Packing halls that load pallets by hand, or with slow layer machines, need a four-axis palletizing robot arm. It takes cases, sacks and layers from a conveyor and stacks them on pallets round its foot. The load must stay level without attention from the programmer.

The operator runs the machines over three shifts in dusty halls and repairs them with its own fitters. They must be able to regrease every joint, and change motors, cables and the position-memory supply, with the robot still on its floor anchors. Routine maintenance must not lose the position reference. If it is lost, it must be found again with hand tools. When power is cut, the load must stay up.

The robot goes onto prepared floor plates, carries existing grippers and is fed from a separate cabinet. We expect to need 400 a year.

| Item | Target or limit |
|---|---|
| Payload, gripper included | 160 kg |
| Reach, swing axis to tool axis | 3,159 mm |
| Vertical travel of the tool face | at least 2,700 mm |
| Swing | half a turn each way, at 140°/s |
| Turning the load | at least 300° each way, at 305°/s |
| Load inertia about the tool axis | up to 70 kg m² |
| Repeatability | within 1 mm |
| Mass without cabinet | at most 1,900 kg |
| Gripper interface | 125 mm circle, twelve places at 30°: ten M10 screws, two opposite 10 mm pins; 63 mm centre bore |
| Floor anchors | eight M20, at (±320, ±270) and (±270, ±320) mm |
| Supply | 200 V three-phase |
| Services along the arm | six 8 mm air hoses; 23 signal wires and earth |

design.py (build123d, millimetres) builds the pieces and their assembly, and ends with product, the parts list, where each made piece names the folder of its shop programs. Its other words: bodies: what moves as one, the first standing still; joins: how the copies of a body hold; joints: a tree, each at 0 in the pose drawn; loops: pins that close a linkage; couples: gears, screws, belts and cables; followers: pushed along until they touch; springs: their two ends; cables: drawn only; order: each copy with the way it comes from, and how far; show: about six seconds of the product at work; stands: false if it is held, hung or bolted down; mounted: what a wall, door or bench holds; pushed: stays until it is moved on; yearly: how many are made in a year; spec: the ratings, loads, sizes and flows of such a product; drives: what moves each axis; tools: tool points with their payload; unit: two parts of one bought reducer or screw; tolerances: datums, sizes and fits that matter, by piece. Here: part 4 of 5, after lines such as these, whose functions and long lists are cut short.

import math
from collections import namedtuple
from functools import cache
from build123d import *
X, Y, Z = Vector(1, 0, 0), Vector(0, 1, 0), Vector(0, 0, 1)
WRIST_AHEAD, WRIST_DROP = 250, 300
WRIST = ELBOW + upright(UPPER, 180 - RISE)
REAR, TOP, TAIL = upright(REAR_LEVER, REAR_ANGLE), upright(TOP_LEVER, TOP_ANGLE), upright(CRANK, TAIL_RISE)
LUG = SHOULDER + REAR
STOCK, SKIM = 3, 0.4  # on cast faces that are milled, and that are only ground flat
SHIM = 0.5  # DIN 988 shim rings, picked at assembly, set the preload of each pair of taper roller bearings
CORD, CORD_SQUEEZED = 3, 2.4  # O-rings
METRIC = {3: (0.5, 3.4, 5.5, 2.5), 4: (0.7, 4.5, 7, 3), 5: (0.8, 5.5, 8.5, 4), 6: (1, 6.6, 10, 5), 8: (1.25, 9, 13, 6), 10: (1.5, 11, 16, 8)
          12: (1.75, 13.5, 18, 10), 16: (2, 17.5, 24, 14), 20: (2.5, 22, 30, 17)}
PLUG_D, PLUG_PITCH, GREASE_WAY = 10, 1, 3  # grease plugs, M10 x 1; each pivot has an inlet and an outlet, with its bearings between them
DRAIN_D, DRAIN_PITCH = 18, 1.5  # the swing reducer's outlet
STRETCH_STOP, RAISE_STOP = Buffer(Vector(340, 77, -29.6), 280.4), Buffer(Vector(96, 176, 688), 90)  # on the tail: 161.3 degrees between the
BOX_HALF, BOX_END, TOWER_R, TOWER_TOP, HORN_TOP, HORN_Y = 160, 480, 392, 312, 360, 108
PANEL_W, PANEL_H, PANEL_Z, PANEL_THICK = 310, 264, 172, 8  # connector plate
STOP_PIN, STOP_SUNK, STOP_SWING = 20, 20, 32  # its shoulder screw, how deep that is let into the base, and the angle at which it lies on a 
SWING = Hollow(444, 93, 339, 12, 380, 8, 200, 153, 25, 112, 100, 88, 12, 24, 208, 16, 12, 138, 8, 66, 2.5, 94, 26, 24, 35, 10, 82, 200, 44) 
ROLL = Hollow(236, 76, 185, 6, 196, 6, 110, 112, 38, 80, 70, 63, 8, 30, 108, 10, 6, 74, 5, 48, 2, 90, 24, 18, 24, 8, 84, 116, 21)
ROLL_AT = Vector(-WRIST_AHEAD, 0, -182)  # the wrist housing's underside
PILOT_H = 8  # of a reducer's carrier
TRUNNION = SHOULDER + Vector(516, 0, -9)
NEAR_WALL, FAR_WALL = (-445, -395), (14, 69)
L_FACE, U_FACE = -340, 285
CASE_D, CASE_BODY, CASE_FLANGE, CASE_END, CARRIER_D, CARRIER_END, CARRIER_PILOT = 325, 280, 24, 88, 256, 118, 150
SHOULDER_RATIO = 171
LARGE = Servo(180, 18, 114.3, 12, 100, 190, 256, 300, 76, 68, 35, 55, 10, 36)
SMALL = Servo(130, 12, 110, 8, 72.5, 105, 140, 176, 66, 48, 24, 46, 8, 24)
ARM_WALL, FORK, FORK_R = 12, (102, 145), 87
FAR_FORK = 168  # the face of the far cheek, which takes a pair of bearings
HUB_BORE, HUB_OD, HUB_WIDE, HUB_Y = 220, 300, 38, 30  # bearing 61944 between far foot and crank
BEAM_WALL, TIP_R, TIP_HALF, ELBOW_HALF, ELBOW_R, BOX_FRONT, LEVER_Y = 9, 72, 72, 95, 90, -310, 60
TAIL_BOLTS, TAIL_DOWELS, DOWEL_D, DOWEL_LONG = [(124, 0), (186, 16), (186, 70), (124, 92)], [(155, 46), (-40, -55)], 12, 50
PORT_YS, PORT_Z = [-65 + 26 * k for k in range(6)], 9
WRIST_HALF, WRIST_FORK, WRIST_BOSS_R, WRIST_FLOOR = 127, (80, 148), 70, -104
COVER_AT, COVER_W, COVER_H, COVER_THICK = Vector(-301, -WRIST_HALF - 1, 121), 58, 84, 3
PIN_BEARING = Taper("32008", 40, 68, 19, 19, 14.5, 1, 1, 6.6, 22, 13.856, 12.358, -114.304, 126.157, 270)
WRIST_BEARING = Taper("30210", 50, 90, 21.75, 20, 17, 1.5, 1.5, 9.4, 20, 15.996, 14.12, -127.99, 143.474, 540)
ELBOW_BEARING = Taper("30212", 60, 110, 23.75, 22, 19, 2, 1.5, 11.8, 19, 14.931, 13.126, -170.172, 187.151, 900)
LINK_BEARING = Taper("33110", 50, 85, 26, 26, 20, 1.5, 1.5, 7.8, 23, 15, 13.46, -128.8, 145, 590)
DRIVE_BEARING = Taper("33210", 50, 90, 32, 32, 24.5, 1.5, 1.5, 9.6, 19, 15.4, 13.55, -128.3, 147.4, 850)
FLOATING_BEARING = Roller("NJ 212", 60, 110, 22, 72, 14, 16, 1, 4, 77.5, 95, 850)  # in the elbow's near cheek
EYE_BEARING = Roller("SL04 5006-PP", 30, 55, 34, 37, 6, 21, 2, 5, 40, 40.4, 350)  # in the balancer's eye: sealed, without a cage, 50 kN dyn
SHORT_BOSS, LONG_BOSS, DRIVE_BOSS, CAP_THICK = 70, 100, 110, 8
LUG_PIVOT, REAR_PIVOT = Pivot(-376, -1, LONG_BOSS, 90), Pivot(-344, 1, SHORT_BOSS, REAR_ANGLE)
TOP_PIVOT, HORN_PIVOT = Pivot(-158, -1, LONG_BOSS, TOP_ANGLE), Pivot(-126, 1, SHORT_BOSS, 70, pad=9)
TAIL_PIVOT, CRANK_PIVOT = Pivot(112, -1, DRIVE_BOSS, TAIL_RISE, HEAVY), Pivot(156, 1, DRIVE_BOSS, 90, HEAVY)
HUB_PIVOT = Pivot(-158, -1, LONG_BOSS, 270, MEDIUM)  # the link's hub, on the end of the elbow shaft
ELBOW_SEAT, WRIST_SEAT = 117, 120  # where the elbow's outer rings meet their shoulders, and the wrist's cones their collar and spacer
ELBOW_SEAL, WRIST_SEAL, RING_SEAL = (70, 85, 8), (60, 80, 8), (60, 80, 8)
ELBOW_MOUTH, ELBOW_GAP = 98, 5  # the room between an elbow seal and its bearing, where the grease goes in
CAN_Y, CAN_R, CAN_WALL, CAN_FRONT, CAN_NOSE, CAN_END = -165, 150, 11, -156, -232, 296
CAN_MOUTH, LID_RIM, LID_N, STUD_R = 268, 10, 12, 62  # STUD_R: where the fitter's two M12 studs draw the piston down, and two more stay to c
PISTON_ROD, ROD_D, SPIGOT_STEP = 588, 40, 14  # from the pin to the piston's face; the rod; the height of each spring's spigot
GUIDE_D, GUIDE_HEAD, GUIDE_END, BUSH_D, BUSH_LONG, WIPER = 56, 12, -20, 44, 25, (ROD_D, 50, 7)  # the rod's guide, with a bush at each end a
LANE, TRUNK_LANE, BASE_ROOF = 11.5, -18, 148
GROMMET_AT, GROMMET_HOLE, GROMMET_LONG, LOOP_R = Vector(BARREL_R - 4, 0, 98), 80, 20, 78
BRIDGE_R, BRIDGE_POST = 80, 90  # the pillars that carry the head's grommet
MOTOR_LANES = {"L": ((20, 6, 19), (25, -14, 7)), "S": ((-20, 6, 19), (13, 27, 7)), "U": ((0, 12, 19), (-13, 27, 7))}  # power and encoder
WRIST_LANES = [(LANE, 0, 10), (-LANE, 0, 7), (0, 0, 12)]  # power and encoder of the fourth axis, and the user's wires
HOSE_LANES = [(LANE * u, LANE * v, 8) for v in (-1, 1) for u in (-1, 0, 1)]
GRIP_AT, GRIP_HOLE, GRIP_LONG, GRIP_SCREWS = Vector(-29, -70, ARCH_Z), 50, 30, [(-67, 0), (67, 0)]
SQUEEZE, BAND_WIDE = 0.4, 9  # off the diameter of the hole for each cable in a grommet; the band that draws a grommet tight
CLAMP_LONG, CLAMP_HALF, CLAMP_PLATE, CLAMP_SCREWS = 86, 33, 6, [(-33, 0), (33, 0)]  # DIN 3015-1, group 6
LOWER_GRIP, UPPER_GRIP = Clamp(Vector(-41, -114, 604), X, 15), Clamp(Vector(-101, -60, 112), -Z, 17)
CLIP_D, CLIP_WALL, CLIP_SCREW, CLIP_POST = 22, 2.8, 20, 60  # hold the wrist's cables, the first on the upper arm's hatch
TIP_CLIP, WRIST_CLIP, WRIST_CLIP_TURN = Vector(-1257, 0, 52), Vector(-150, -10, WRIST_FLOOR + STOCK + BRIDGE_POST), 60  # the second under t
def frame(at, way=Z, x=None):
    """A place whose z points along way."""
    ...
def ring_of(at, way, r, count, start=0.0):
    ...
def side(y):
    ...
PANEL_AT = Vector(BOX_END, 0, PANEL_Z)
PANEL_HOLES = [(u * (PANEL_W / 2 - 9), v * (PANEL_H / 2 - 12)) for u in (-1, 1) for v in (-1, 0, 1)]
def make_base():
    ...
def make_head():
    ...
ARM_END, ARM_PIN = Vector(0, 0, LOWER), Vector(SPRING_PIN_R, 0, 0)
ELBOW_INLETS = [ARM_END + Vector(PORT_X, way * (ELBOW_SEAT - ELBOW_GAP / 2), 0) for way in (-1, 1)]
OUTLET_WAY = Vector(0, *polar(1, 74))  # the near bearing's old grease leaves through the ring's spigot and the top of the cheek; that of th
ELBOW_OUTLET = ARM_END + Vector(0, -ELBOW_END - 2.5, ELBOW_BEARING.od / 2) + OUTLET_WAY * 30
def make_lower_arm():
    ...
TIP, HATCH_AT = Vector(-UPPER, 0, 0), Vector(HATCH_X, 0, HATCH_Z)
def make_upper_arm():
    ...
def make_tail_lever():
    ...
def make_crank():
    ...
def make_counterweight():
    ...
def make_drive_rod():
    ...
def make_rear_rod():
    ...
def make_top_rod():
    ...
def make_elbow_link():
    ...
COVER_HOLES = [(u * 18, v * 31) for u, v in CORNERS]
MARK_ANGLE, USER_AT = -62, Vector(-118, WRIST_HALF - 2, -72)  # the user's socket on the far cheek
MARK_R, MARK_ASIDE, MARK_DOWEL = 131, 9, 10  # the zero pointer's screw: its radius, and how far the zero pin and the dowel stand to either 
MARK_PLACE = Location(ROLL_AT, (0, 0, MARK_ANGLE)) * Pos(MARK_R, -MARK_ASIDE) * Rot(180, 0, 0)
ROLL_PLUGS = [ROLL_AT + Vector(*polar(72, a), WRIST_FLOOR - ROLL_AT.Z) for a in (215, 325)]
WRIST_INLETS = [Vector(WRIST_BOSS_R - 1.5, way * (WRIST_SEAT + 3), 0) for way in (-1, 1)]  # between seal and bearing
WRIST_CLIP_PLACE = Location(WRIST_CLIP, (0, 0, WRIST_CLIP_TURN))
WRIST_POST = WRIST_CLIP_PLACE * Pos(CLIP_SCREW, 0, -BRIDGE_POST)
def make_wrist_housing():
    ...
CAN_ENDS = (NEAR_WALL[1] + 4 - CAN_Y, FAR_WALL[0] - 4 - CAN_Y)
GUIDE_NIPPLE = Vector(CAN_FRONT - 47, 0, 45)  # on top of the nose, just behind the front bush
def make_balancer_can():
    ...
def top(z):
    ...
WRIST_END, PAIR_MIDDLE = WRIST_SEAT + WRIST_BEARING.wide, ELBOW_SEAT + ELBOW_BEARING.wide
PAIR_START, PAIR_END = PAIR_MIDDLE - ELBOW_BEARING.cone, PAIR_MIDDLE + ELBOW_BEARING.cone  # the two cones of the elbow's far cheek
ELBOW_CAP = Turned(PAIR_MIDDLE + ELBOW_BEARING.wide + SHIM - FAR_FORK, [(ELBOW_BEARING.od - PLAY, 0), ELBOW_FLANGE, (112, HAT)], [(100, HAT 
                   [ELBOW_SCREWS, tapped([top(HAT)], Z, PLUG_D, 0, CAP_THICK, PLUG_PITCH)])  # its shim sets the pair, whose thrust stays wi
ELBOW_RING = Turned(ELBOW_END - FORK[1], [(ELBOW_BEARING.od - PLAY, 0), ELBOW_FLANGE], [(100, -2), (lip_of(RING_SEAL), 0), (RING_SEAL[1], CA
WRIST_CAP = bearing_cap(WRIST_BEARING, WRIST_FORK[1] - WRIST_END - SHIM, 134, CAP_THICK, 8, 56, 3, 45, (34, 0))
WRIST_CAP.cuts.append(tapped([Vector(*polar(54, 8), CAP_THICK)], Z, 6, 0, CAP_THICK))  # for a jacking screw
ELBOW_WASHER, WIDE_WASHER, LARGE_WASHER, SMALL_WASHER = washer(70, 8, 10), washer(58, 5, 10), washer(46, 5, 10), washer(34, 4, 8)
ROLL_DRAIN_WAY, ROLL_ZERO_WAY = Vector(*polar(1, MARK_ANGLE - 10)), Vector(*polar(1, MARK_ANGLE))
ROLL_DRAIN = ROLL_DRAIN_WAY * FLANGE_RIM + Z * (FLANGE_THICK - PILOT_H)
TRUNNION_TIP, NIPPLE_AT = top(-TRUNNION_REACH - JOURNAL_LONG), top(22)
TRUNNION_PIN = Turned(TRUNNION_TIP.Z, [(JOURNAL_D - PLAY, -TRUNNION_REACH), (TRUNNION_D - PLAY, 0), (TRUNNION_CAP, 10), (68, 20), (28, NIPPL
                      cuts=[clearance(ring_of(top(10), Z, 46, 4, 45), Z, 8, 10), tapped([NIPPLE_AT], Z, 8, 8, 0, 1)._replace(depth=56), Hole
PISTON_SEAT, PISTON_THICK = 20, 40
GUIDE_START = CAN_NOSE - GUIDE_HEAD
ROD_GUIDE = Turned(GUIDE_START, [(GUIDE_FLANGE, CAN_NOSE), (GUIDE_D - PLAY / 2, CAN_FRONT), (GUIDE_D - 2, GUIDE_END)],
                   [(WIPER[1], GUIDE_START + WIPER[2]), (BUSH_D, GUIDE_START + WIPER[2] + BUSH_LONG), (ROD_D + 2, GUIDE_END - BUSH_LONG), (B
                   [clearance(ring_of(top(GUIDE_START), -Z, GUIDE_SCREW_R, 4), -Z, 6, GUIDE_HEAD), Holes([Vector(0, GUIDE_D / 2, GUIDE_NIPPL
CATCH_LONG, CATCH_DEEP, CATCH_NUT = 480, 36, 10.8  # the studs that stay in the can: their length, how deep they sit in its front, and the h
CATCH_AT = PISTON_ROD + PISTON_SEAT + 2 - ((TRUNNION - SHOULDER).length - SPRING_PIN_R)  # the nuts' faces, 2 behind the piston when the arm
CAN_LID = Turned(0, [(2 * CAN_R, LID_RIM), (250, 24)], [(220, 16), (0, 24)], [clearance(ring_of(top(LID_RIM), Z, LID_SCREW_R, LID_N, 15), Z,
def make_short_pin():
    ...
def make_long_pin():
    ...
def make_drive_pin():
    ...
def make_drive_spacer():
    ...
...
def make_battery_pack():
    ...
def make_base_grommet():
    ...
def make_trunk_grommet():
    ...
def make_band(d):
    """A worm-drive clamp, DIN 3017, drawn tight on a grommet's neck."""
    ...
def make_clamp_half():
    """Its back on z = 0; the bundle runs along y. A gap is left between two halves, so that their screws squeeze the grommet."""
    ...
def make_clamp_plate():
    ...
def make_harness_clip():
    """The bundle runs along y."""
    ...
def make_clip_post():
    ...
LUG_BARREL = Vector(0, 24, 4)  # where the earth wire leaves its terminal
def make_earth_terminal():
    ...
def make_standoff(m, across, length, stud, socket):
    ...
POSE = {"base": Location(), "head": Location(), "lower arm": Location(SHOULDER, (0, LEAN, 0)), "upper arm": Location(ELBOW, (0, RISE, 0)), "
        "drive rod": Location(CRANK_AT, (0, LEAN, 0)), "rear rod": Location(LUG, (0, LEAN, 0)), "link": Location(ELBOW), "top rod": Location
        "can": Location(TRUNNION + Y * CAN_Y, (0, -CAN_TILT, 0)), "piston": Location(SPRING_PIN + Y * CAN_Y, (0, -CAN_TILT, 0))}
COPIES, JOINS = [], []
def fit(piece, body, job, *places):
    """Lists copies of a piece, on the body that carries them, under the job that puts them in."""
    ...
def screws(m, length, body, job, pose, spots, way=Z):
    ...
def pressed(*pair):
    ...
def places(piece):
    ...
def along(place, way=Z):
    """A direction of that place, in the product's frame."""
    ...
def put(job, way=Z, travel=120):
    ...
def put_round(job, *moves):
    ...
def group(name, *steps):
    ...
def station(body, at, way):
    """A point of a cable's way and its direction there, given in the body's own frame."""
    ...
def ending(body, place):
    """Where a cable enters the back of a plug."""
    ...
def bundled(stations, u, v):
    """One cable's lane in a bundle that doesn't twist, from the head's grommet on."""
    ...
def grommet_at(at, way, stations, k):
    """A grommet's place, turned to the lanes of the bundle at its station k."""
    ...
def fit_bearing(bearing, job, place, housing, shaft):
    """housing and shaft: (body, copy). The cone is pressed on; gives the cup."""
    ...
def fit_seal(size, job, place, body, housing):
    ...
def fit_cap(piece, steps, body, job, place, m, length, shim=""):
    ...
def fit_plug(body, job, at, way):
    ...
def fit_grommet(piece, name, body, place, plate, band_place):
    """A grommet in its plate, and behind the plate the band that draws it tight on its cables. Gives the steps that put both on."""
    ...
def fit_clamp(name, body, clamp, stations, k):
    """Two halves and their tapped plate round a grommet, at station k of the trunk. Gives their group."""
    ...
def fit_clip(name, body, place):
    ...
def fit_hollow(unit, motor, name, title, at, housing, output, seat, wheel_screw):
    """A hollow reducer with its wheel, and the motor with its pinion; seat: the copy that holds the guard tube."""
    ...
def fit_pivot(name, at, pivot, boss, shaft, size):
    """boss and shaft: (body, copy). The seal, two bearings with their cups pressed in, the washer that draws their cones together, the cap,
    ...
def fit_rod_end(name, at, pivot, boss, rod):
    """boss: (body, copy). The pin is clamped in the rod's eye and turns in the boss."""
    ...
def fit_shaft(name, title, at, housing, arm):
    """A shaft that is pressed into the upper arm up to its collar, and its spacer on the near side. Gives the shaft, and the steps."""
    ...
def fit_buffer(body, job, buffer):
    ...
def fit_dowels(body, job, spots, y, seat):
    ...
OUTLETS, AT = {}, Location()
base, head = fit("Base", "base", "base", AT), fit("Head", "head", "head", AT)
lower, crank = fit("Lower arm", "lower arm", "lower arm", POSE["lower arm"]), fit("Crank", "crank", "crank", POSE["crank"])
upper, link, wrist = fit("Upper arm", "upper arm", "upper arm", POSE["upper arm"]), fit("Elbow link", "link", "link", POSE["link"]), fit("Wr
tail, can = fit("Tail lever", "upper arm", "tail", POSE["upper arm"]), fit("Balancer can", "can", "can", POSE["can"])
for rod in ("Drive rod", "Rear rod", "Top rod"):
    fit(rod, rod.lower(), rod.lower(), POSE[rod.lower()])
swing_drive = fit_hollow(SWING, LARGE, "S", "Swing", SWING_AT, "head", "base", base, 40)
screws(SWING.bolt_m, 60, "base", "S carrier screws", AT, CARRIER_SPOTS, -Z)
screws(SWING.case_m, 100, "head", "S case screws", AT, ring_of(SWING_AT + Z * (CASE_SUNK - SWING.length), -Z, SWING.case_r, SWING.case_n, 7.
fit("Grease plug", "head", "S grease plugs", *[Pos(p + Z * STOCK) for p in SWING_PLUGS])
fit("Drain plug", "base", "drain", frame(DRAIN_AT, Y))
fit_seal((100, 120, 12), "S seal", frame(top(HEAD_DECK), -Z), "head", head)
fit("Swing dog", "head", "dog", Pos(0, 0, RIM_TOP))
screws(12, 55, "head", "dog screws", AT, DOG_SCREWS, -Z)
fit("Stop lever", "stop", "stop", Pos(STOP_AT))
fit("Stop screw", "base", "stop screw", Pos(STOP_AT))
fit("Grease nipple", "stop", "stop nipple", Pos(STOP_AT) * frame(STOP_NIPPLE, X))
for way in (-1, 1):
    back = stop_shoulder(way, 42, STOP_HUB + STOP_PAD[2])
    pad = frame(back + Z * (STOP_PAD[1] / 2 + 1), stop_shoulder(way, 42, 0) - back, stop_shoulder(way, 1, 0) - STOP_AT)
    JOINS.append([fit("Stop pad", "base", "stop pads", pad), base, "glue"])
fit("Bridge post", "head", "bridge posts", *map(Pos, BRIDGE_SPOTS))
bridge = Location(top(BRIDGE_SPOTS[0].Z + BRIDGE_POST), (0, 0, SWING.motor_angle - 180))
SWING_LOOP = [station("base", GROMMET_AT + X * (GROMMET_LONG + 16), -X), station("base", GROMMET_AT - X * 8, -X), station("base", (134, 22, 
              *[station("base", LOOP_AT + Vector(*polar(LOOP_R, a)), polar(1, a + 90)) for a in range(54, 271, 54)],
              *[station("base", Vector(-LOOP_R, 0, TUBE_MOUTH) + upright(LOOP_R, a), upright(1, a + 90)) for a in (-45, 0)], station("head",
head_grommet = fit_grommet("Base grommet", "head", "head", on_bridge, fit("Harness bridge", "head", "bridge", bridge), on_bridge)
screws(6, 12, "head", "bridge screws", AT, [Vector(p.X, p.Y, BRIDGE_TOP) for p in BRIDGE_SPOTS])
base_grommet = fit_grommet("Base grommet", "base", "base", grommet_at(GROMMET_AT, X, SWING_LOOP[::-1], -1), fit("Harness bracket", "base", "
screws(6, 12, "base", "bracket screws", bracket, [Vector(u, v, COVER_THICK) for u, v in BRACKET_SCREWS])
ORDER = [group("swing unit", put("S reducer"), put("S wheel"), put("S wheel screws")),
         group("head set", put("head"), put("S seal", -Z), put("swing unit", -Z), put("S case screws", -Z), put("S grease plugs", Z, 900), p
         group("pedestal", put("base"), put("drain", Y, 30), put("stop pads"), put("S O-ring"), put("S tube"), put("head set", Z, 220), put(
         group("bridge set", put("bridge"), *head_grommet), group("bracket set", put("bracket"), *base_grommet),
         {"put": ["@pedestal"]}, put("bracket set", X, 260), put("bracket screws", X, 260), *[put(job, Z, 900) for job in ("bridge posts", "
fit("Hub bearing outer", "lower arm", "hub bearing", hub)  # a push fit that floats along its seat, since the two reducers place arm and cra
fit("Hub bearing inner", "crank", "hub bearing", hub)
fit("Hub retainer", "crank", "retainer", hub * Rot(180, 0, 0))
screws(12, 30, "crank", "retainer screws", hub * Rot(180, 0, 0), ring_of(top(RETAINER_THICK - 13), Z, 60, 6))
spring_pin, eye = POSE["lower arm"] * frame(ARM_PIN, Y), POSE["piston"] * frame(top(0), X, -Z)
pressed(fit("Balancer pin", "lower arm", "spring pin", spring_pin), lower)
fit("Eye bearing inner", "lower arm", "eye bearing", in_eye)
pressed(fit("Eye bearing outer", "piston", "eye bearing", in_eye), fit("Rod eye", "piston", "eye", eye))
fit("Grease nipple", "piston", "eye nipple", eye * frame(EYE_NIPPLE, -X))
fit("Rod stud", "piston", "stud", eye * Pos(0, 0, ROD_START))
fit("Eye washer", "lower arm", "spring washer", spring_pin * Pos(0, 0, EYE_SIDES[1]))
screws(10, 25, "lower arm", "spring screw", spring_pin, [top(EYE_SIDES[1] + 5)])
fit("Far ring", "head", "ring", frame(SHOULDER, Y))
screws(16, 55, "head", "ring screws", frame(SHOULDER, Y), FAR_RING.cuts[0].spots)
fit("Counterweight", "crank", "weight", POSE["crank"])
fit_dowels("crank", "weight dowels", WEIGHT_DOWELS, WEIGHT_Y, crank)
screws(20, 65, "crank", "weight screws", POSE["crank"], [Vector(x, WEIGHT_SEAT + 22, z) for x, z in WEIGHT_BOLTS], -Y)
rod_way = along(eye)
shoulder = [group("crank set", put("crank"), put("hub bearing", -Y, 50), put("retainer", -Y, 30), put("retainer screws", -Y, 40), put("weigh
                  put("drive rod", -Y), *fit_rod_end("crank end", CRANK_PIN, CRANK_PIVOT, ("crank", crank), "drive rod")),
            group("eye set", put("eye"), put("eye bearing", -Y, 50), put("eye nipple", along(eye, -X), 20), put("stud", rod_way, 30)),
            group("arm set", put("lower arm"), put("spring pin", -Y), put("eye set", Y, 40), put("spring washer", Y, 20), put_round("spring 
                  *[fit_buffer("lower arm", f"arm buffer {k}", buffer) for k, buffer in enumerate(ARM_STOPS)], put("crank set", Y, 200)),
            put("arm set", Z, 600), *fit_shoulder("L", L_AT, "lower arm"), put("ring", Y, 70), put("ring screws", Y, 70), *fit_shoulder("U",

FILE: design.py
# Balancer. Two M12 studs from the can's front draw the piston down on the springs until its screw is in; they are the fitter's, and also let the springs out again
can_axis = POSE["can"] * frame(top(0), X)
guide = fit("Rod guide", "can", "guide", can_axis)
screws(6, 25, "can", "guide screws", can_axis, ROD_GUIDE.cuts[0].spots, -Z)
fit("Grease nipple", "can", "guide nipple", POSE["can"] * frame(GUIDE_NIPPLE, Z))
for label, z in (("front", GUIDE_START + WIPER[2]), ("rear", GUIDE_END - BUSH_LONG)):
    pressed(fit("Rod bush", "can", f"{label} rod bush", can_axis * Pos(0, 0, z)), guide)
pressed(fit("Rod wiper", "can", "wiper", can_axis * Pos(0, 0, GUIDE_START)), guide)
fit("Outer spring", "can", "springs", can_axis * Pos(0, 0, CAN_FRONT))
fit("Inner spring", "can", "springs", can_axis * Pos(0, 0, CAN_FRONT))
fit("Piston rod", "piston", "piston rod", eye)
fit("Piston", "piston", "piston", eye * Pos(0, 0, PISTON_ROD))
screws(20, 50, "piston", "piston screw", eye, [top(PISTON_ROD + PISTON_SEAT)])
fit("Catch stud", "can", "catch studs", *[can_axis * Pos(p) for p in ring_of(top(CAN_FRONT - CATCH_DEEP), Z, STUD_R, 2, 45)])
fit("Catch nut", "can", "catch nuts", *[can_axis * Pos(p) for p in ring_of(top(CATCH_AT), Z, STUD_R, 2, 45)])
for k in (1, 2):  # thread locker holds them, since neither has anything to be tightened against
    JOINS += [[f"Catch stud-{k}", can, "glue"], [f"Catch nut-{k}", f"Catch stud-{k}", "glue"]]
lid = fit_cap("Balancer lid", CAN_LID, "can", "lid", can_axis * Pos(0, 0, CAN_END), 8, 25)
bushes, trunnions = [], []
for label, end, wall in (("near", CAN_ENDS[0], NEAR_WALL[0] - 5), ("far", CAN_ENDS[1], FAR_WALL[1])):
    pressed(fit("Trunnion bush", "can", f"{label} bush", POSE["can"] * frame(Y * end, -side(end))), can)
    bushes.append(put(f"{label} bush", side(end), 30))
    place = frame(TRUNNION + Y * wall, side(end))
    fit("Trunnion", "head", f"{label} trunnion", place)
    screws(8, 25, "head", f"{label} trunnion screws", place, TRUNNION_PIN.cuts[0].spots)
    fit("Grease nipple", "head", f"{label} trunnion screws", place * Pos(NIPPLE_AT))
    trunnions += [put(f"{label} trunnion", side(end), 90), put(f"{label} trunnion screws", side(end), 600)]
ORDER += [group("guide set", put("guide"), put("front rod bush", -rod_way, 60), put("rear rod bush", rod_way, 50), put("wiper", -rod_way, 20)),
          group("balancer", put("can"), put("guide set", -rod_way, 230), put("guide screws", -rod_way, 40), put("guide nipple", along(POSE["can"]), 20), *bushes), put("balancer", Z, 500), *trunnions, *shoulder,
          put("piston rod", rod_way, 640), put("springs", rod_way, 470), put("piston", rod_way), put("piston screw", rod_way),
          put("catch studs", rod_way, 500), put("catch nuts", rod_way, 60), *lid]

# Elbow and triangular link
screws(16, 45, "upper arm", "tail screws", POSE["upper arm"], [Vector(x, ELBOW_HALF - 17, z) for x, z in TAIL_BOLTS], Y)
fit_dowels("upper arm", "tail dowels", TAIL_DOWELS, LEVER_Y, upper)
hatch = POSE["upper arm"] * frame(HATCH_AT, -Z)
clip = hatch * frame(top(-CLIP_POST), -Z, Y)
fit("Clip post", "upper arm", "clip post", clip * Pos(CLIP_SCREW, 0, -CLIP_POST))
tip_clip = POSE["upper arm"] * frame(TIP_CLIP, -Z, Y)
screws(6, 12, "upper arm", "post screw", hatch, [Vector(0, CLIP_SCREW, COVER_THICK)])
fit("Hatch cover", "upper arm", "hatch", hatch)
screws(6, 12, "upper arm", "hatch screws", hatch, ring_of(top(COVER_THICK), Z, 49, 4, 45))
fit("Arm air union", "upper arm", "arm unions", *[POSE["upper arm"] * frame((BOX_FRONT, y, PORT_Z), -X) for y in PORT_YS])
# A pair of taper roller bearings in the far cheek places the upper arm, and the roller bearing in the near cheek floats, so that no thrust prises the fork open
elbow_shaft, elbow = fit_shaft("elbow", "Elbow", ARM_END, "lower arm", upper)
near_cheek, far_cheek = [POSE["lower arm"] * frame(ARM_END, way) for way in (-Y, Y)]
for label, cheek in (("near", near_cheek), ("far", far_cheek)):
    fit_seal(ELBOW_SEAL, f"elbow {label} seal", cheek * Pos(0, 0, ELBOW_SEAT - ELBOW_GAP - ELBOW_SEAL[2]), "lower arm", lower)
fit_bearing(ELBOW_BEARING, "elbow inner", far_cheek * Pos(0, 0, ELBOW_SEAT), ("lower arm", lower), elbow_shaft)
fit_bearing(ELBOW_BEARING, "elbow outer", far_cheek * frame(top(PAIR_MIDDLE + ELBOW_BEARING.wide), -Z), ("lower arm", lower), elbow_shaft)
fit("Elbow washer", "upper arm", "elbow washer", far_cheek * Pos(0, 0, PAIR_END))
screws(10, 25, "upper arm", "elbow screw", far_cheek, [top(PAIR_END + ELBOW_WASHER.inside[0][1])])
fit("Floating bearing outer", "lower arm", "elbow bearing", near_cheek * Pos(0, 0, ELBOW_SEAT))
pressed(fit("Floating bearing inner", "upper arm", "elbow bearing", near_cheek * Pos(0, 0, ELBOW_SEAT)), elbow_shaft[1])
elbow += [*[put(f"elbow {job}", Y, 200) for job in ("far seal", "inner", "outer", "washer", "screw")], *fit_cap("Elbow cap", ELBOW_CAP, "lower arm", "elbow cap", far_cheek * Pos(0, 0, FAR_FORK), 8, 22, "90x110"),
          *[put(f"elbow {job}", -Y, 200) for job in ("near seal", "bearing")], *fit_cap("Elbow ring", ELBOW_RING, "lower arm", "elbow ring", near_cheek * Pos(0, 0, FORK[1]), 8, 22)]
fit_seal(RING_SEAL, "ring seal", near_cheek * frame(top(FORK[1] + CAP_THICK), -Z), "lower arm", "Elbow ring-1")
elbow_plugs = [fit_plug("lower arm", f"elbow plug {k}", *port) for k, port in enumerate([*[(p, -X) for p in ELBOW_INLETS], (ELBOW_OUTLET, OUTLET_WAY)])]
link_hub = fit_pivot("link hub", Vector(), HUB_PIVOT, ("link", link), elbow_shaft, "Link")
# The trunk, from the head's grommet to the upper arm: through the arch and the lower arm's clamp, then with slack round the back of the elbow shaft to the upper arm's
through = lambda body, at, way: [station(body, at + way * GRIP_LONG * k / 2, way) for k in (-1, 1)]
TRUNK = [station("head", (bridge * Pos(0, TRUNK_LANE, COVER_THICK + 4)).position, Z), station("head", (8, -78, 548), (-0.2, -0.8, 0.55)), station("head", (-100, -172, 610), (-0.92, -0.2, 0.33)),
         station("head", (-280, -110, 715), (-0.55, 0.4, 0.73)), *through("lower arm", GRIP_AT - Z * GRIP_LONG / 2, Z), *through("lower arm", LOWER_GRIP.at + Y * CLAMP_HALF, Z),
         station("lower arm", (-36, -27, 1000), Z), station("upper arm", (57, -17, -49), (0.54, 0, 0.84)), *through("upper arm", UPPER_GRIP.at + Y * CLAMP_HALF, -X)]
IN_GRIP, IN_LOWER, IN_UPPER = 5, 7, 11  # the stations at which the grommets have their lips
arm_way, arm_rear, beam_down = along(POSE["lower arm"]), along(POSE["lower arm"], X), along(POSE["upper arm"], -Z)
ORDER += [group("hatch set", put("hatch"), put("clip post", along(clip)), put("post screw", along(hatch)), *fit_clip("clip", "upper arm", clip)),
          fit_clamp("lower clamp", "lower arm", LOWER_GRIP, TRUNK, IN_LOWER), put_round("lower clamp set", Y * 50 + arm_rear * 9, arm_way * 480, arm_rear * 250), put("lower clamp screws", -Y),
          fit_clamp("upper clamp", "upper arm", UPPER_GRIP, TRUNK, IN_UPPER),
          group("upper set", put("upper arm"), put("tail dowels", Y), put("tail", Y), put("tail screws", Y), put("hatch set", along(hatch)), put("hatch screws", along(hatch)),
                fit_buffer("upper arm", "tail buffer", STRETCH_STOP), put("arm unions", along(POSE["upper arm"], -X), 25), *fit_clip("tip clip", "upper arm", tip_clip),
                put_round("upper clamp set", Y * 4 + along(POSE["upper arm"], X) * 40, beam_down * 260), put("upper clamp screws", -Y)),
          *elbow_plugs, put("upper set", arm_way, 260), *elbow, put("ring seal", -Y), put("link", -Y), *link_hub]

# Wrist and fourth axis
FLANGE_AT = WRIST + Vector(-WRIST_AHEAD, 0, -WRIST_DROP)
roll_drive = fit_hollow(ROLL, SMALL, "T", "Roll", WRIST + ROLL_AT, "wrist", "flange", fit("Tool flange", "flange", "flange", Pos(FLANGE_AT)), 30)
screws(ROLL.bolt_m, 80, "flange", "T carrier screws", Location(WRIST + ROLL_AT), carrier_bolts(ROLL, -CARRIER_SUNK))
screws(ROLL.case_m, 90, "wrist", "T case screws", POSE["wrist"], ring_of(ROLL_AT - Z * ROLL.length, -Z, ROLL.case_r, ROLL.case_n), -Z)
fit_seal((70, 90, 10), "T seal", POSE["wrist"] * frame((ROLL_AT.X, 0, WRIST_FLOOR), -Z), "wrist", wrist)
fit("Grease plug", "wrist", "T grease plugs", *[POSE["wrist"] * Pos(p + Z * STOCK) for p in ROLL_PLUGS])
fit("Grease plug", "flange", "T outlet", Pos(FLANGE_AT) * frame(ROLL_DRAIN, ROLL_DRAIN_WAY))
pointer = POSE["wrist"] * MARK_PLACE
pressed(fit("Pointer dowel", "wrist", "pointer dowel", pointer * Pos(0, MARK_DOWEL, -8)), wrist)
fit("Zero pointer", "wrist", "pointer", pointer)
screws(8, 120, "wrist", "pointer screw", pointer, [top(MARK_LONG)])
cover = POSE["wrist"] * frame(COVER_AT, -Y)
fit("Wrist cover", "wrist", "cover", cover)
screws(6, 12, "wrist", "cover screws", cover, [Vector(u, v, COVER_THICK) for u, v in COVER_HOLES])
fit("User socket", "wrist", "wrist socket", POSE["wrist"] * frame(USER_AT, Y))

fit("Bridge post", "wrist", "wrist post", POSE["wrist"] * WRIST_POST)
wrist_shaft, wrist_pivot = fit_shaft("wrist", "Wrist", Vector(), "wrist", upper)
for way, label, inlet in zip((-Y, Y), ("near", "far"), WRIST_INLETS):  # the cups are a push fit, so that caps and shims can move them
    cheek = POSE["wrist"] * frame(top(0), way)
    fit_seal(WRIST_SEAL, f"wrist {label} seal", cheek * Pos(0, 0, WRIST_SEAT - 1 - WRIST_SEAL[2]), "wrist", wrist)
    fit_bearing(WRIST_BEARING, f"wrist {label} bearing", cheek * frame(top(WRIST_END), -Z), ("wrist", wrist), wrist_shaft)
    wrist_pivot += [*[put(f"wrist {label} {job}", way, 200) for job in ("seal", "bearing")], fit_plug("wrist", f"wrist {label} inlet", inlet, X),
                    *fit_cap("Wrist cap", WRIST_CAP, "wrist", f"wrist {label} cap", cheek * Pos(0, 0, WRIST_FORK[1]), 8, 22, "70x90")]
ORDER += [group("roll unit", put("flange"), put("T outlet", ROLL_DRAIN_WAY, 30), put("T O-ring"), put("T tube"), put("T reducer", Z, 170), put("T carrier screws"), put("T wheel"), put("T wheel screws")),
          group("wrist set", put("wrist"), put("T seal", -Z), put("roll unit", -Z, 220), put("T case screws", -Z), put_round("T grease plugs", Z * 260, Y * 300), *roll_drive,
                put("pointer dowel", -Z), put("pointer", -Z), put("pointer screw", -Z, 130), put("cover", -Y), put("cover screws", -Y), put("wrist socket", Y),
                put("wrist post"), *fit_clip("wrist clip", "wrist", POSE["wrist"] * WRIST_CLIP_PLACE)),
          put("wrist set", -X, 200), *wrist_pivot]

# The rods are slung into place, and their pins pushed through
ORDER += [*fit_rod_end("tail end", TAIL, TAIL_PIVOT, ("upper arm", tail), "drive rod"),
          put("rear rod", along(POSE["rear rod"], -X), 200), *fit_rod_end("lug end", LUG, LUG_PIVOT, ("head", head), "rear rod"), *fit_rod_end("rear end", REAR, REAR_PIVOT, ("link", link), "rear rod"),
          put("top rod", Z, 200), *fit_rod_end("top end", TOP, TOP_PIVOT, ("link", link), "top rod"), *fit_rod_end("horn end", TOP, HORN_PIVOT, ("wrist", wrist), "top rod")]

# Connector plate, with the encoders' battery behind it
panel = frame(PANEL_AT, X)
outside, inside = (lambda p, z=0: panel * Pos(*p, PANEL_THICK + z)), (lambda p, z=0: panel * frame((*p, -z), -Z))
fit("Connector plate", "base", "panel", panel)
fit("Power socket", "base", "sockets", outside(POWER_SOCKET.place))
fit("Panel socket", "base", "sockets", outside(SIGNAL_SOCKET.place))
fit("User socket", "base", "sockets", outside(USER_PLACE))
fit("Base air union", "base", "sockets", *map(outside, AIR_PLACES))
fit("Screw M5x12", "base", "socket screws", *[outside(p, 4) for p in PANEL_TAPS[0][1]])
fit("Earth terminal", "base", "pack", inside(EARTH_PLACE))
fit("Screw M6x8", "base", "board screws", inside(EARTH_PLACE, 1.2))
fit("Battery pack", "base", "pack", inside(PACK_PLACE))
fit("Standoff", "base", "pack", *map(inside, PANEL_TAPS[2][1]))
fit("Battery board", "base", "board", inside(BOARD_PLACE, BOARD_STAND))
fit("Screw M4x10", "base", "board screws", *[inside(p, 3) for p in PANEL_TAPS[1][1]])
fit("Screw M3x6", "base", "board screws", *[inside(p, BOARD_STAND + BOARD_THICK) for p in PANEL_TAPS[2][1]])
fit("Screw M6x20", "base", "panel screws", *map(outside, PANEL_HOLES))
ORDER += [group("panel set", put("panel"), put("sockets", X), put("socket screws", X), put("pack", -X), put("board", -X), put("board screws", -X)), put("panel set", X, 60), put("panel screws", X)]

def cable(d, finish, *stations):
    return {"d": d, "finish": finish, "through": [[body, [round(c, 2) for c in at], [round(c, 4) for c in way]] for body, at, way in stations]}


def from_panel(place, back, u, v):
    """From the back of a socket along the duct, round the loop, and up through the swing tube in the lane (u, v)."""
    return [station("base", (BOX_END + PANEL_THICK - back, place[0], PANEL_Z + place[1]), -X), *bundled(SWING_LOOP[::-1], u, v)[::-1]]


in_clip = lambda body, place: (body, (place * Pos(0, 0, CLIP_D / 2 + CLIP_WALL)).position, along(place, Y) * math.copysign(1, -along(place, Y).X))
BEAM = [station("upper arm", (-430, 0, 98), (-1, 0, -0.1)), in_clip("upper arm", clip), in_clip("upper arm", tip_clip), station("upper arm", (-1400, 0, 52), -X),
        in_clip("wrist", POSE["wrist"] * WRIST_CLIP_PLACE)]
IN_CLIP, CLIP_LANES = len(TRUNK) + 1, [(5.9, 0), (1.6, 7.2), (-4.9, 0)]  # from the first clip on, the wrist's three cables lie gathered
POWER, SIGNAL = [[(socket.place[0] + pitch * (k - 1.5), socket.place[1]) for k in range(4)] for socket, pitch in ((POWER_SOCKET, 26), (SIGNAL_SOCKET, 18))]
SHEATH, CABLES = "#3c3c40 rubber", []
LEADS = {"S": ([], [((62, 36, 590), Z)]),
         "L": ([((58, -61, 564), (0.2, -0.9, 0.3)), ((-20, -205, 570), (-0.85, -0.5, 0.1)), ((-205, -300, 615), (-0.3, -1, 0.3))],
               [((76, -70, 520), (0.1, -0.9, 0.4)), ((-12, -218, 548), (-0.85, -0.5, 0.1)), ((-182, -300, 592), (-0.3, -1, 0.3)), ((-262, L_FACE - 215, 712), (-0.2, -1, 0.15))]),
         "U": ([((-49, 102, 567), (-0.6, 0.8, 0.2)), ((-204, 218, 603), (-0.3, 1, 0.2))],
               [((-30, 125, 530), (-0.6, 0.7, 0.4)), ((-182, 215, 586), (-0.3, 1, 0.3)), ((-262, U_FACE + 215, 712), (-0.2, 1, 0.15))])}  # from the head's grommet to each plug
for k, (name, lanes) in enumerate(MOTOR_LANES.items()):
    for (u, v, d), finish, place, way, outlet in zip(lanes, (SHEATH, "black rubber"), (POWER[k], SIGNAL[k]), LEADS[name], OUTLETS[name]):
        CABLES.append(cable(d, finish, *from_panel(place, SOCKET_TAIL, u, v), *[station("head", *spot) for spot in way], ending("head", outlet)))


def to_wrist(k, finish, place, back, *last):
    u, v, d = WRIST_LANES[k]
    way = bundled(TRUNK + BEAM, u, v)
    way[IN_CLIP:] = bundled(TRUNK + BEAM, *CLIP_LANES[k])[IN_CLIP:]
    return cable(d, finish, *from_panel(place, back, u, TRUNK_LANE + v)[:-1], *way, *last)


CABLES += [to_wrist(0, SHEATH, POWER[3], SOCKET_TAIL, ending("wrist", OUTLETS["T"][0])),
           to_wrist(1, "black rubber", SIGNAL[3], SOCKET_TAIL, station("wrist", (-169, 106, 66), (-0.1, 1, 0)), ending("wrist", OUTLETS["T"][1])),
           to_wrist(2, SHEATH, USER_PLACE, 16, station("wrist", (-181, 19, -30), (-0.1, 0.4, -0.9)), station("wrist", (-149, 43, -71), (0.9, 0.4, -0.2)), station("wrist", USER_AT - Y * 16, Y))]
for (u, v, d), place, y in zip(HOSE_LANES, AIR_PLACES[::-1], PORT_YS):
    CABLES.append(cable(d, "#26344e rubber", *from_panel(place, 16, u, TRUNK_LANE + v)[:-1], *bundled(TRUNK, u, v), station("upper arm", (BOX_FRONT + 20, y, PORT_Z), -X)))
board, pack, lead = inside(BOARD_PLACE, BOARD_STAND + BOARD_THICK), inside(PACK_PLACE, 20), lambda place: ("base", place.position, along(place))
behind = lambda u, v: ending("base", inside((u, POWER_SOCKET.place[1] + v), SOCKET_TAIL - PANEL_THICK))
for pole, colour in ((-1.25, "red rubber"), (1.25, "black rubber")):
    pad = lambda name: board * Pos(BOARD_PLUGS[name][0] + pole, BOARD_PLUGS[name][1])
    CABLES += [cable(1.5, colour, lead(pack * Pos(24 + pole, 0)), ending("base", pad("pack"))),
               cable(1.5, colour, lead(pad("encoders")), station("base", (430, 74 + pole, 160), -Z), behind(74 + pole, 12))]
CABLES.append(cable(6, "#7aa832 rubber", lead(inside(EARTH_PLACE) * frame(LUG_BARREL, Y)), station("base", (438, -101, 116), -Z), behind(-96, 13)))

# The harness goes in with the plate that grips it
grip = POSE["lower arm"] * frame(GRIP_AT, -Z)
trunk_grommet = fit_grommet("Trunk grommet", "trunk", "lower arm", grommet_at(grip.position, along(grip), TRUNK, IN_GRIP), fit("Harness plate", "lower arm", "grip", grip), grip)
screws(6, 12, "lower arm", "grip screws", grip, [Vector(u, v, COVER_THICK) for u, v in GRIP_SCREWS])
ORDER += [group("grip set", put("grip"), *trunk_grommet), *[put_round(job, along(grip) * 50, along(grip, -X) * 400) for job in ("grip set", "grip screws")]]

if __name__ == "__main__":
    assembly = Compound(children=[
        *[place * make_base() for place in places("Base")],  # Base
        *[place * make_head() for place in places("Head")],  # Head
        *[place * make_lower_arm() for place in places("Lower arm")],  # Lower arm
        *[place * make_crank() for place in places("Crank")],  # Crank
        *[place * make_upper_arm() for place in places("Upper arm")],  # Upper arm
        *[place * make_elbow_link() for place in places("Elbow link")],  # Elbow link
        *[place * make_wrist_housing() for place in places("Wrist housing")],  # Wrist housing
        *[place * make_tail_lever() for place in places("Tail lever")],  # Tail lever
        *[place * make_balancer_can() for place in places("Balancer can")],  # Balancer can
        *[place * make_drive_rod() for place in places("Drive rod")],  # Drive rod
        *[place * make_rear_rod() for place in places("Rear rod")],  # Rear rod
        *[place * make_top_rod() for place in places("Top rod")],  # Top rod
        *[place * make_swing_tube() for place in places("Swing tube")],  # Swing tube
        *[place * make_swing_wheel() for place in places("Swing wheel")],  # Swing wheel
        *[place * make_swing_pinion() for place in places("Swing pinion")],  # Swing pinion
        *[place * make_large_washer() for place in places("Large washer")],  # Large washer
        *[place * make_eye_washer() for place in places("Eye washer")],  # Eye washer
        *[place * make_swing_dog() for place in places("Swing dog")],  # Swing dog
        *[place * make_stop_lever() for place in places("Stop lever")],  # Stop lever
        *[place * make_hub_retainer() for place in places("Hub retainer")],  # Hub retainer
        *[place * make_balancer_pin() for place in places("Balancer pin")],  # Balancer pin
        *[place * make_small_washer() for place in places("Small washer")],  # Small washer
        *[place * make_far_ring() for place in places("Far ring")],  # Far ring
        *[place * make_counterweight() for place in places("Counterweight")],  # Counterweight
        *[place * make_short_pin() for place in places("Short pin")],  # Short pin
        *[place * make_drive_pin() for place in places("Drive pin")],  # Drive pin
        *[place * make_drive_spacer() for place in places("Drive spacer")],  # Drive spacer
        *[place * make_wide_washer() for place in places("Wide washer")],  # Wide washer
        *[place * make_short_spacer() for place in places("Short spacer")],  # Short spacer
        *[place * make_end_plate() for place in places("End plate")],  # End plate
        *[place * make_pin_cap() for place in places("Pin cap")],  # Pin cap
        *[place * make_motor_plate() for place in places("Motor plate")],  # Motor plate
        *[place * make_outer_spring() for place in places("Outer spring")],  # Outer spring
        *[place * make_inner_spring() for place in places("Inner spring")],  # Inner spring
        *[place * make_piston_rod() for place in places("Piston rod")],  # Piston rod
        *[place * make_piston() for place in places("Piston")],  # Piston
        *[place * make_balancer_lid() for place in places("Balancer lid")],  # Balancer lid
        *[place * make_trunnion() for place in places("Trunnion")],  # Trunnion
        *[place * make_hatch_cover() for place in places("Hatch cover")],  # Hatch cover
        *[place * make_elbow_shaft() for place in places("Elbow shaft")],  # Elbow shaft
        *[place * make_elbow_spacer() for place in places("Elbow spacer")],  # Elbow spacer
        *[place * make_elbow_cap() for place in places("Elbow cap")],  # Elbow cap
        *[place * make_elbow_ring() for place in places("Elbow ring")],  # Elbow ring
        *[place * make_rod_guide() for place in places("Rod guide")],  # Rod guide
        *[place * make_link_cap() for place in places("Link cap")],  # Link cap
        *[place * make_roll_tube() for place in places("Roll tube")],  # Roll tube
        *[place * make_roll_wheel() for place in places("Roll wheel")],  # Roll wheel
        *[place * make_roll_pinion() for place in places("Roll pinion")],  # Roll pinion
        *[place * make_tool_flange() for place in places("Tool flange")],  # Tool flange
        *[place * make_zero_pointer() for place in places("Zero pointer")],  # Zero pointer
        *[place * make_wrist_cover() for place in places("Wrist cover")],  # Wrist cover
        *[place * make_wrist_shaft() for place in places("Wrist shaft")],  # Wrist shaft
        *[place * make_wrist_spacer() for place in places("Wrist spacer")],  # Wrist spacer
        *[place * make_wrist_cap() for place in places("Wrist cap")],  # Wrist cap
        *[place * make_long_pin() for place in places("Long pin")],  # Long pin
        *[place * make_long_spacer() for place in places("Long spacer")],  # Long spacer
        *[place * make_connector_plate() for place in places("Connector plate")],  # Connector plate
        *[place * make_battery_board() for place in places("Battery board")],  # Battery board
        *[place * make_harness_plate() for place in places("Harness plate")],  # Harness plate
        *[place * make_harness_bridge() for place in places("Harness bridge")],  # Harness bridge
        *[place * make_harness_bracket() for place in places("Harness bracket")],  # Harness bracket
        *[place * make_drive_plate() for place in places("Drive plate")],  # Drive plate
        *[place * make_drive_cap() for place in places("Drive cap")],  # Drive cap
        *[place * make_link_spacer() for place in places("Link spacer")],  # Link spacer
        *[place * make_elbow_washer() for place in places("Elbow washer")],  # Elbow washer
        *[place * make_rod_eye() for place in places("Rod eye")],  # Rod eye
        *[place * make_hollow_case(SWING) for place in places("Swing reducer case")],  # Swing reducer case
        *[place * make_hollow_carrier(SWING) for place in places("Swing reducer carrier")],  # Swing reducer carrier
        *[place * make_hollow_input(SWING) for place in places("Swing reducer input")],  # Swing reducer input
        *[place * make_o_ring(113) for place in places("O-ring 113")],  # O-ring 113
        *[place * make_motor_frame(LARGE) for place in places("Large motor frame")],  # Large motor frame
        *[place * make_motor_brake(LARGE) for place in places("Large motor brake")],  # Large motor brake
        *[place * make_motor_encoder(LARGE) for place in places("Large motor encoder")],  # Large motor encoder
        *[place * make_motor_rotor(LARGE) for place in places("Large motor rotor")],  # Large motor rotor
        *[place * make_power_plug(LARGE) for place in places("Large power plug")],  # Large power plug
        *[place * make_encoder_plug() for place in places("Encoder plug")],  # Encoder plug
        *[place * make_plug(PLUG_D, 5) for place in places("Grease plug")],  # Grease plug
        *[place * make_plug(DRAIN_D, 8) for place in places("Drain plug")],  # Drain plug
        *[place * make_grease_nipple() for place in places("Grease nipple")],  # Grease nipple
        *[place * make_seal(100, 120, 12) for place in places("Seal 100x120x12")],  # Seal 100x120x12
        *[place * make_base_grommet() for place in places("Base grommet")],  # Base grommet
        *[place * make_stop_screw() for place in places("Stop screw")],  # Stop screw
        *[place * make_stop_pad() for place in places("Stop pad")],  # Stop pad
        *[place * make_hub_outer() for place in places("Hub bearing outer")],  # Hub bearing outer
        *[place * make_hub_inner() for place in places("Hub bearing inner")],  # Hub bearing inner
        *[place * make_roller_outer(EYE_BEARING) for place in places("Eye bearing outer")],  # Eye bearing outer
        *[place * make_roller_inner(EYE_BEARING) for place in places("Eye bearing inner")],  # Eye bearing inner
        *[place * make_rod_stud() for place in places("Rod stud")],  # Rod stud
        *[place * make_catch_stud() for place in places("Catch stud")],  # Catch stud
        *[place * make_catch_nut() for place in places("Catch nut")],  # Catch nut
        *[place * make_buffer() for place in places("Buffer")],  # Buffer
        *[place * make_seal(48, 62, 8) for place in places("Seal 48x62x8")],  # Seal 48x62x8
        *[place * make_cup(PIN_BEARING) for place in places("Bearing 32008 cup")],  # Bearing 32008 cup
        *[place * make_cone(PIN_BEARING) for place in places("Bearing 32008 cone")],  # Bearing 32008 cone
        *[place * make_cup(LINK_BEARING) for place in places("Bearing 33110 cup")],  # Bearing 33110 cup
        *[place * make_cone(LINK_BEARING) for place in places("Bearing 33110 cone")],  # Bearing 33110 cone
        *[place * make_cup(DRIVE_BEARING) for place in places("Bearing 33210 cup")],  # Bearing 33210 cup
        *[place * make_cone(DRIVE_BEARING) for place in places("Bearing 33210 cone")],  # Bearing 33210 cone
        *[place * make_shim(10, 16) for place in places("Shim 10x16")],  # Shim 10x16
        *[place * make_shim(65, 85) for place in places("Shim 65x85")],  # Shim 65x85
        *[place * make_shoulder_case() for place in places("Shoulder reducer case")],  # Shoulder reducer case
        *[place * make_shoulder_carrier() for place in places("Shoulder reducer carrier")],  # Shoulder reducer carrier
        *[place * make_shoulder_input() for place in places("Shoulder reducer input")],  # Shoulder reducer input
        *[place * make_seal(50, 72, 8) for place in places("Seal 50x72x8")],  # Seal 50x72x8
        *[place * make_bush(BUSH_LONG) for place in places("Rod bush")],  # Rod bush
        *[place * make_seal(*WIPER) for place in places("Rod wiper")],  # Rod wiper
        *[place * make_bush(25) for place in places("Trunnion bush")],  # Trunnion bush
        *[place * make_dowel(DOWEL_D, DOWEL_LONG) for place in places("Dowel")],  # Dowel
        *[place * make_dowel(4, 16) for place in places("Pointer dowel")],  # Pointer dowel
        *[place * make_clip_post() for place in places("Clip post")],  # Clip post
        *[place * make_harness_clip() for place in places("Harness clip")],  # Harness clip
        *[place * make_air_union(78, 20) for place in places("Arm air union")],  # Arm air union
        *[place * make_seal(70, 90, 10) for place in places("Seal 70x90x10")],  # Seal 70x90x10
        *[place * make_cup(ELBOW_BEARING) for place in places("Bearing 30212 cup")],  # Bearing 30212 cup
        *[place * make_cone(ELBOW_BEARING) for place in places("Bearing 30212 cone")],  # Bearing 30212 cone
        *[place * make_roller_outer(FLOATING_BEARING) for place in places("Floating bearing outer")],  # Floating bearing outer
        *[place * make_roller_inner(FLOATING_BEARING) for place in places("Floating bearing inner")],  # Floating bearing inner
        *[place * make_seal(70, 85, 8) for place in places("Seal 70x85x8")],  # Seal 70x85x8
        *[place * make_shim(90, 110) for place in places("Shim 90x110")],  # Shim 90x110
        *[place * make_seal(60, 80, 8) for place in places("Seal 60x80x8")],  # Seal 60x80x8
        *[place * make_seal(60, 75, 8) for place in places("Seal 60x75x8")],  # Seal 60x75x8
        *[place * make_shim(55, 68) for place in places("Shim 55x68")],  # Shim 55x68
        *[place * make_hollow_case(ROLL) for place in places("Roll reducer case")],  # Roll reducer case
        *[place * make_hollow_carrier(ROLL) for place in places("Roll reducer carrier")],  # Roll reducer carrier
        *[place * make_hollow_input(ROLL) for place in places("Roll reducer input")],  # Roll reducer input
        *[place * make_o_ring(83) for place in places("O-ring 83")],  # O-ring 83
        *[place * make_motor_frame(SMALL) for place in places("Small motor frame")],  # Small motor frame
        *[place * make_motor_brake(SMALL) for place in places("Small motor brake")],  # Small motor brake
        *[place * make_motor_encoder(SMALL) for place in places("Small motor encoder")],  # Small motor encoder
        *[place * make_motor_rotor(SMALL) for place in places("Small motor rotor")],  # Small motor rotor
        *[place * make_power_plug(SMALL) for place in places("Small power plug")],  # Small power plug
        *[place * make_user_socket() for place in places("User socket")],  # User socket
        *[place * make_cup(WRIST_BEARING) for place in places("Bearing 30210 cup")],  # Bearing 30210 cup
        *[place * make_cone(WRIST_BEARING) for place in places("Bearing 30210 cone")],  # Bearing 30210 cone
        *[place * make_shim(70, 90) for place in places("Shim 70x90")],  # Shim 70x90
        *[place * make_panel_socket(SIGNAL_SOCKET) for place in places("Panel socket")],  # Panel socket
        *[place * make_panel_socket(POWER_SOCKET) for place in places("Power socket")],  # Power socket
        *[place * make_air_union(24, 16) for place in places("Base air union")],  # Base air union
        *[place * make_earth_terminal() for place in places("Earth terminal")],  # Earth terminal
        *[place * make_battery_pack() for place in places("Battery pack")],  # Battery pack
        *[place * make_standoff(3, 5.5, BOARD_STAND, 4, 6) for place in places("Standoff")],  # Standoff
        *[place * make_standoff(6, 10, BRIDGE_POST, 10, 14) for place in places("Bridge post")],  # Bridge post
        *[place * make_trunk_grommet() for place in places("Trunk grommet")],  # Trunk grommet
        *[place * make_band(GROMMET_HOLE) for place in places("Base band")],  # Base band
        *[place * make_band(GRIP_HOLE) for place in places("Trunk band")],  # Trunk band
        *[place * make_clamp_half() for place in places("Clamp half")],  # Clamp half
        *[place * make_clamp_plate() for place in places("Clamp plate")],  # Clamp plate
        *[place * make_screw(8, 40) for place in places("Screw M8x40")],  # Screw M8x40
        *[place * make_screw(12, 35) for place in places("Screw M12x35")],  # Screw M12x35
        *[place * make_screw(10, 25) for place in places("Screw M10x25")],  # Screw M10x25
        *[place * make_screw(16, 60) for place in places("Screw M16x60")],  # Screw M16x60
        *[place * make_screw(12, 100) for place in places("Screw M12x100")],  # Screw M12x100
        *[place * make_screw(12, 55) for place in places("Screw M12x55")],  # Screw M12x55
        *[place * make_screw(12, 30) for place in places("Screw M12x30")],  # Screw M12x30
        *[place * make_screw(12, 40) for place in places("Screw M12x40")],  # Screw M12x40
        *[place * make_screw(6, 25) for place in places("Screw M6x25")],  # Screw M6x25
        *[place * make_screw(6, 90) for place in places("Screw M6x90")],  # Screw M6x90
        *[place * make_screw(16, 55) for place in places("Screw M16x55")],  # Screw M16x55
        *[place * make_screw(20, 65) for place in places("Screw M20x65")],  # Screw M20x65
        *[place * make_screw(6, 20) for place in places("Screw M6x20")],  # Screw M6x20
        *[place * make_screw(12, 80) for place in places("Screw M12x80")],  # Screw M12x80
        *[place * make_screw(12, 60) for place in places("Screw M12x60")],  # Screw M12x60
        *[place * make_screw(20, 50) for place in places("Screw M20x50")],  # Screw M20x50
        *[place * make_screw(10, 65) for place in places("Screw M10x65")],  # Screw M10x65
        *[place * make_screw(8, 25) for place in places("Screw M8x25")],  # Screw M8x25
        *[place * make_screw(16, 45) for place in places("Screw M16x45")],  # Screw M16x45
        *[place * make_screw(6, 12) for place in places("Screw M6x12")],  # Screw M6x12
        *[place * make_screw(8, 22) for place in places("Screw M8x22")],  # Screw M8x22
        *[place * make_screw(5, 30) for place in places("Screw M5x30")],  # Screw M5x30
        *[place * make_screw(10, 80) for place in places("Screw M10x80")],  # Screw M10x80
        *[place * make_screw(8, 90) for place in places("Screw M8x90")],  # Screw M8x90
        *[place * make_screw(8, 120) for place in places("Screw M8x120")],  # Screw M8x120

        *[place * make_screw(5, 12) for place in places("Screw M5x12")],  # Screw M5x12
        *[place * make_screw(6, 8) for place in places("Screw M6x8")],  # Screw M6x8
        *[place * make_screw(4, 10) for place in places("Screw M4x10")],  # Screw M4x10
        *[place * make_screw(3, 6) for place in places("Screw M3x6")],  # Screw M3x6
    ])


# ---------------------------------------------------------------- the product
def made(name, material, finish):
    return {name: {"folder": name.lower().replace(" ", "_"), "material": material, "finish": finish}}


def bought(name, sold_as, finish, grams, material="steel", threads=()):
    return {name: {"bought": sold_as, "finish": finish, "material": material, "grams": grams, **({"threads": list(threads)} if threads else {})}}


def thread(male, d, pitch, start, way, length):
    return {"male": male, "d": d, "pitch": pitch, "from": list(start), "to": list(start + way * length)}


WHITE, BLACK, IRON, ALLOY, STEEL, TOUGH = "white paint", "#0c0c14 paint", "ductile iron", "aluminium A356", "steel C45", "alloy steel 42CrMo4"
MADE = {(IRON, WHITE): ["Base", "Head", "Lower arm", "Upper arm", "Tail lever", "Crank", "Drive rod", "Balancer can", "Rod eye", "Far ring", "Motor plate"], ("cast iron", WHITE): ["Counterweight"],
        (ALLOY, WHITE): ["Elbow link", "Rear rod", "Top rod", "Wrist housing"], ("aluminium 6061-T6", WHITE): ["Zero pointer"],
        (STEEL, WHITE): ["Pin cap", "Link cap", "Drive cap", "Elbow cap", "Elbow ring", "Wrist cap", "Balancer lid"], (TOUGH, WHITE): ["End plate", "Drive plate", "Hub retainer", "Trunnion"],
        (TOUGH, "steel"): ["Short pin", "Long pin", "Drive pin", "Elbow shaft", "Wrist shaft", "Balancer pin", "Piston rod", "Elbow washer", "Wide washer", "Large washer", "Eye washer", "Small washer"],
        (STEEL, "steel"): ["Elbow spacer", "Wrist spacer", "Rod guide", "Swing tube", "Roll tube", "Piston"],
        (STEEL, "#9a7410 paint"): ["Tool flange"], (STEEL, "#7a5218 paint"): ["Stop lever"],
        ("case-hardening steel 16MnCr5", "steel"): ["Swing wheel", "Swing pinion", "Roll wheel", "Roll pinion"],
        ("mild steel S235", WHITE): ["Connector plate", "Wrist cover", "Hatch cover", "Swing dog"], ("spring steel", "blackened steel"): ["Outer spring", "Inner spring"], ("FR4", "green"): ["Battery board"],
        (STEEL, "blackened steel"): ["Short spacer", "Long spacer", "Link spacer", "Drive spacer"], ("mild steel S235", "zinc steel"): ["Harness plate", "Harness bridge", "Harness bracket"]}
PIECES = {}
for (material, finish), names in MADE.items():
    for name in names:
        PIECES |= made(name, material, finish)
# Robot servos are rated at 1500 rpm and wound for the short runs of a move: at 0.68 N m/A they make 164 V at 4000 rpm, which leaves the amplifier room
for size, motor, rating, kilos in (("Large", LARGE, "4.5 kW, 28.4 N m at 42 A, 71 N m peak", (17, 7, 3, 1)), ("Small", SMALL, "1.3 kW, 8.3 N m at 12 A, 23 N m peak", (5.4, 2, 1.1, 0.4))):
    sold_as = f"AC servo motor 200 V {rating}, 1500 rpm rated, 4500 rpm top, short keyed shaft, with 24 V brake, absolute encoder and oil seal"
    PIECES |= bought(f"{size} motor frame", sold_as, BLACK, 1000 * kilos[0], threads=[thread(True, motor.plug, 1.5, power_socket(motor), -Y, 12)])
    PIECES |= bought(f"{size} motor rotor", sold_as, "steel", 1000 * kilos[1], threads=[thread(False, motor.key, METRIC[motor.key][0], top(-motor.out), Z, 24)])
    PIECES |= bought(f"{size} motor brake", sold_as, "zinc steel", 1000 * kilos[2])
    PIECES |= bought(f"{size} motor encoder", sold_as, BLACK, 1000 * kilos[3], "aluminium", [thread(True, 18, 1, encoder_socket(motor), -Y, 10)])
    PIECES |= bought(f"{size} power plug", f"keyed angled motor plug M{motor.plug}, with cord grip, three phases, earth and brake, {'55 A lasting, 110' if motor is LARGE else '20 A lasting, 40'} A peak", BLACK, 5 * motor.plug, "aluminium", [thread(False, motor.plug, 1.5, top(0), Z, 12)])
PIECES |= bought("Encoder plug", "keyed encoder plug M18, 10 poles", "#b5452a plastic", 30, "PA6", [thread(False, 18, 1, top(0), Z, 10)])
for part, kilos in (("case", 8), ("carrier", 28), ("input", 0.6)):
    PIECES |= bought(f"Shoulder reducer {part}", f"cycloidal reducer, {SHOULDER_RATIO} to 1, 4400 N m, 11000 N m peak, with main bearings and seal", WHITE if part == "case" else "steel", 1000 * kilos,
                     threads=[thread(False, PLUG_D, PLUG_PITCH, top(CARRIER_END + PILOT_H), -Z, 10)] if part == "carrier" else ())
for unit, title, torque, kilos in ((SWING, "Swing", "4000 N m, 10000 N m peak", (42, 50, 6)), (ROLL, "Roll", "600 N m, 1500 N m peak", (8.5, 10, 3))):
    sold_as = f"hollow cycloidal reducer, {unit.ratio} to 1, {torque}, with main bearings and seal"
    output_threads = [thread(False, unit.bolt_m, METRIC[unit.bolt_m][0], p, Z, 30) for p in carrier_bolts(unit, -unit.length - unit.proud) if unit is SWING]
    PIECES |= bought(f"{title} reducer case", sold_as, WHITE, 1000 * kilos[0]) | bought(f"{title} reducer carrier", sold_as, "blackened steel", 1000 * kilos[1], threads=output_threads)
    PIECES |= bought(f"{title} reducer input", sold_as, "steel", 1000 * kilos[2], threads=[thread(False, unit.wheel_m, METRIC[unit.wheel_m][0], p, -Z, 20) for p in ring_of(top(unit.seat), Z, unit.wheel_r, 6)])
for b in (PIN_BEARING, LINK_BEARING, DRIVE_BEARING, WRIST_BEARING, ELBOW_BEARING):
    for part, share in (("cup", 0.33), ("cone", 0.67)):
        PIECES |= bought(f"Bearing {b.name} {part}", f"taper roller bearing {b.name}, {b.bore} x {b.od} x {b.wide}", "ground steel", round(share * b.grams), "bearing steel 100Cr6")
for part in ("outer", "inner"):
    PIECES |= bought(f"Hub bearing {part}", f"sealed ball bearing 61944, {HUB_BORE} x {HUB_OD} x {HUB_WIDE}", "ground steel", 3200, "bearing steel 100Cr6")
    for title, b, kind in (("Floating", FLOATING_BEARING, "cylindrical"), ("Eye", EYE_BEARING, "sealed, regreasable double-row cylindrical")):
        PIECES |= bought(f"{title} bearing {part}", f"{kind} roller bearing {b.name}, {b.bore} x {b.od} x {b.wide}", "ground steel", b.grams / 2, "bearing steel 100Cr6")
for name in {c.piece for c in COPIES}:
    if name.startswith("Screw "):
        PIECES[name] = {"bought": "ISO4762 " + name[6:], "finish": WHITE if name[6:] in ("M12x60", "M16x55", "M12x55", "M12x40", "M12x30", "M6x90", "M8x90", "M8x120", "M8x22", "M8x25", "M6x20", "M6x12") else "zinc steel"}
    if name.startswith("Seal "):
        PIECES |= bought(name, f"rotary shaft seal {name[5:].replace('x', ' x ')}, type A, nbr", "black rubber", int(name[5:].split("x")[0]) * 0.7, "rubber")
    if name.startswith("Shim "):
        bore, od = map(int, name[5:].split("x"))
        PIECES |= bought(name, f"shim ring {bore} x {od} x {SHIM}, steel, DIN 988", "steel", round(0.003 * (od ** 2 - bore ** 2), 1))
    if name.startswith("O-ring "):
        PIECES[name] = {"bought": f"ORING {name[7:]}x{CORD}", "material": "rubber NBR", "finish": "black rubber"}
PIECES |= {"Dowel": {"bought": f"ISO2338 {DOWEL_D}x{DOWEL_LONG}"}, "Pointer dowel": {"bought": "ISO2338 4x16"}}
for title, hole, cables, grams in (("Base", GROMMET_HOLE, 15, 110), ("Trunk", GRIP_HOLE, 9, 60)):
    PIECES |= bought(f"{title} grommet", f"slit cable grommet for a hole of {hole}, {cables} cables, nbr", "black rubber", grams, "rubber")
    PIECES |= bought(f"{title} band", f"worm-drive hose clamp DIN 3017, {hole - 10} to {hole + 10}, {BAND_WIDE} wide", "zinc steel", 25)
PIECES |= bought("Clamp half", f"half of a pipe clamp DIN 3015-1, group 6, for {GRIP_HOLE}", "black plastic", 30, "PP")
PIECES |= bought("Clamp plate", "tapped plate for a pipe clamp DIN 3015-1, group 6", "zinc steel", 110, threads=[thread(False, 6, 1, Vector(u, v, 0), Z, CLAMP_PLATE) for u, v in CLAMP_SCREWS])
PIECES |= bought("Harness clip", "cushioned steel loop clamp for a 22 mm bundle, M6", "zinc steel", 17)
PIECES |= bought("Clip post", "hexagon pillar 10 x 60, tapped M6 at both ends", "brass", 38, "brass", [thread(False, 6, 1, top(0), Z, 14), thread(False, 6, 1, top(CLIP_POST), -Z, 14)])
PIECES |= bought("Earth terminal", "tinned crimp lug for 10 mm2, M6", "tin", 5, "copper")
PIECES |= bought("Grease plug", "taper screw plug DIN 906 M10 x 1", WHITE, 4, threads=[thread(True, PLUG_D, PLUG_PITCH, top(-7), Z, 8)])
PIECES |= bought("Drain plug", "taper screw plug DIN 906 M18 x 1.5", WHITE, 14, threads=[thread(True, DRAIN_D, DRAIN_PITCH, top(-7), Z, 8)])
PIECES |= bought("Grease nipple", "grease nipple DIN 71412 A M8 x 1", WHITE, 4, threads=[thread(True, 8, 1, top(0), -Z, 5.5)])
PIECES |= bought("Stop screw", "shoulder screw ISO 7379 20 x 50, M16", "#7a5218 paint", 220, threads=[thread(True, 16, 2, top(-STOP_SUNK), -Z, 22)])
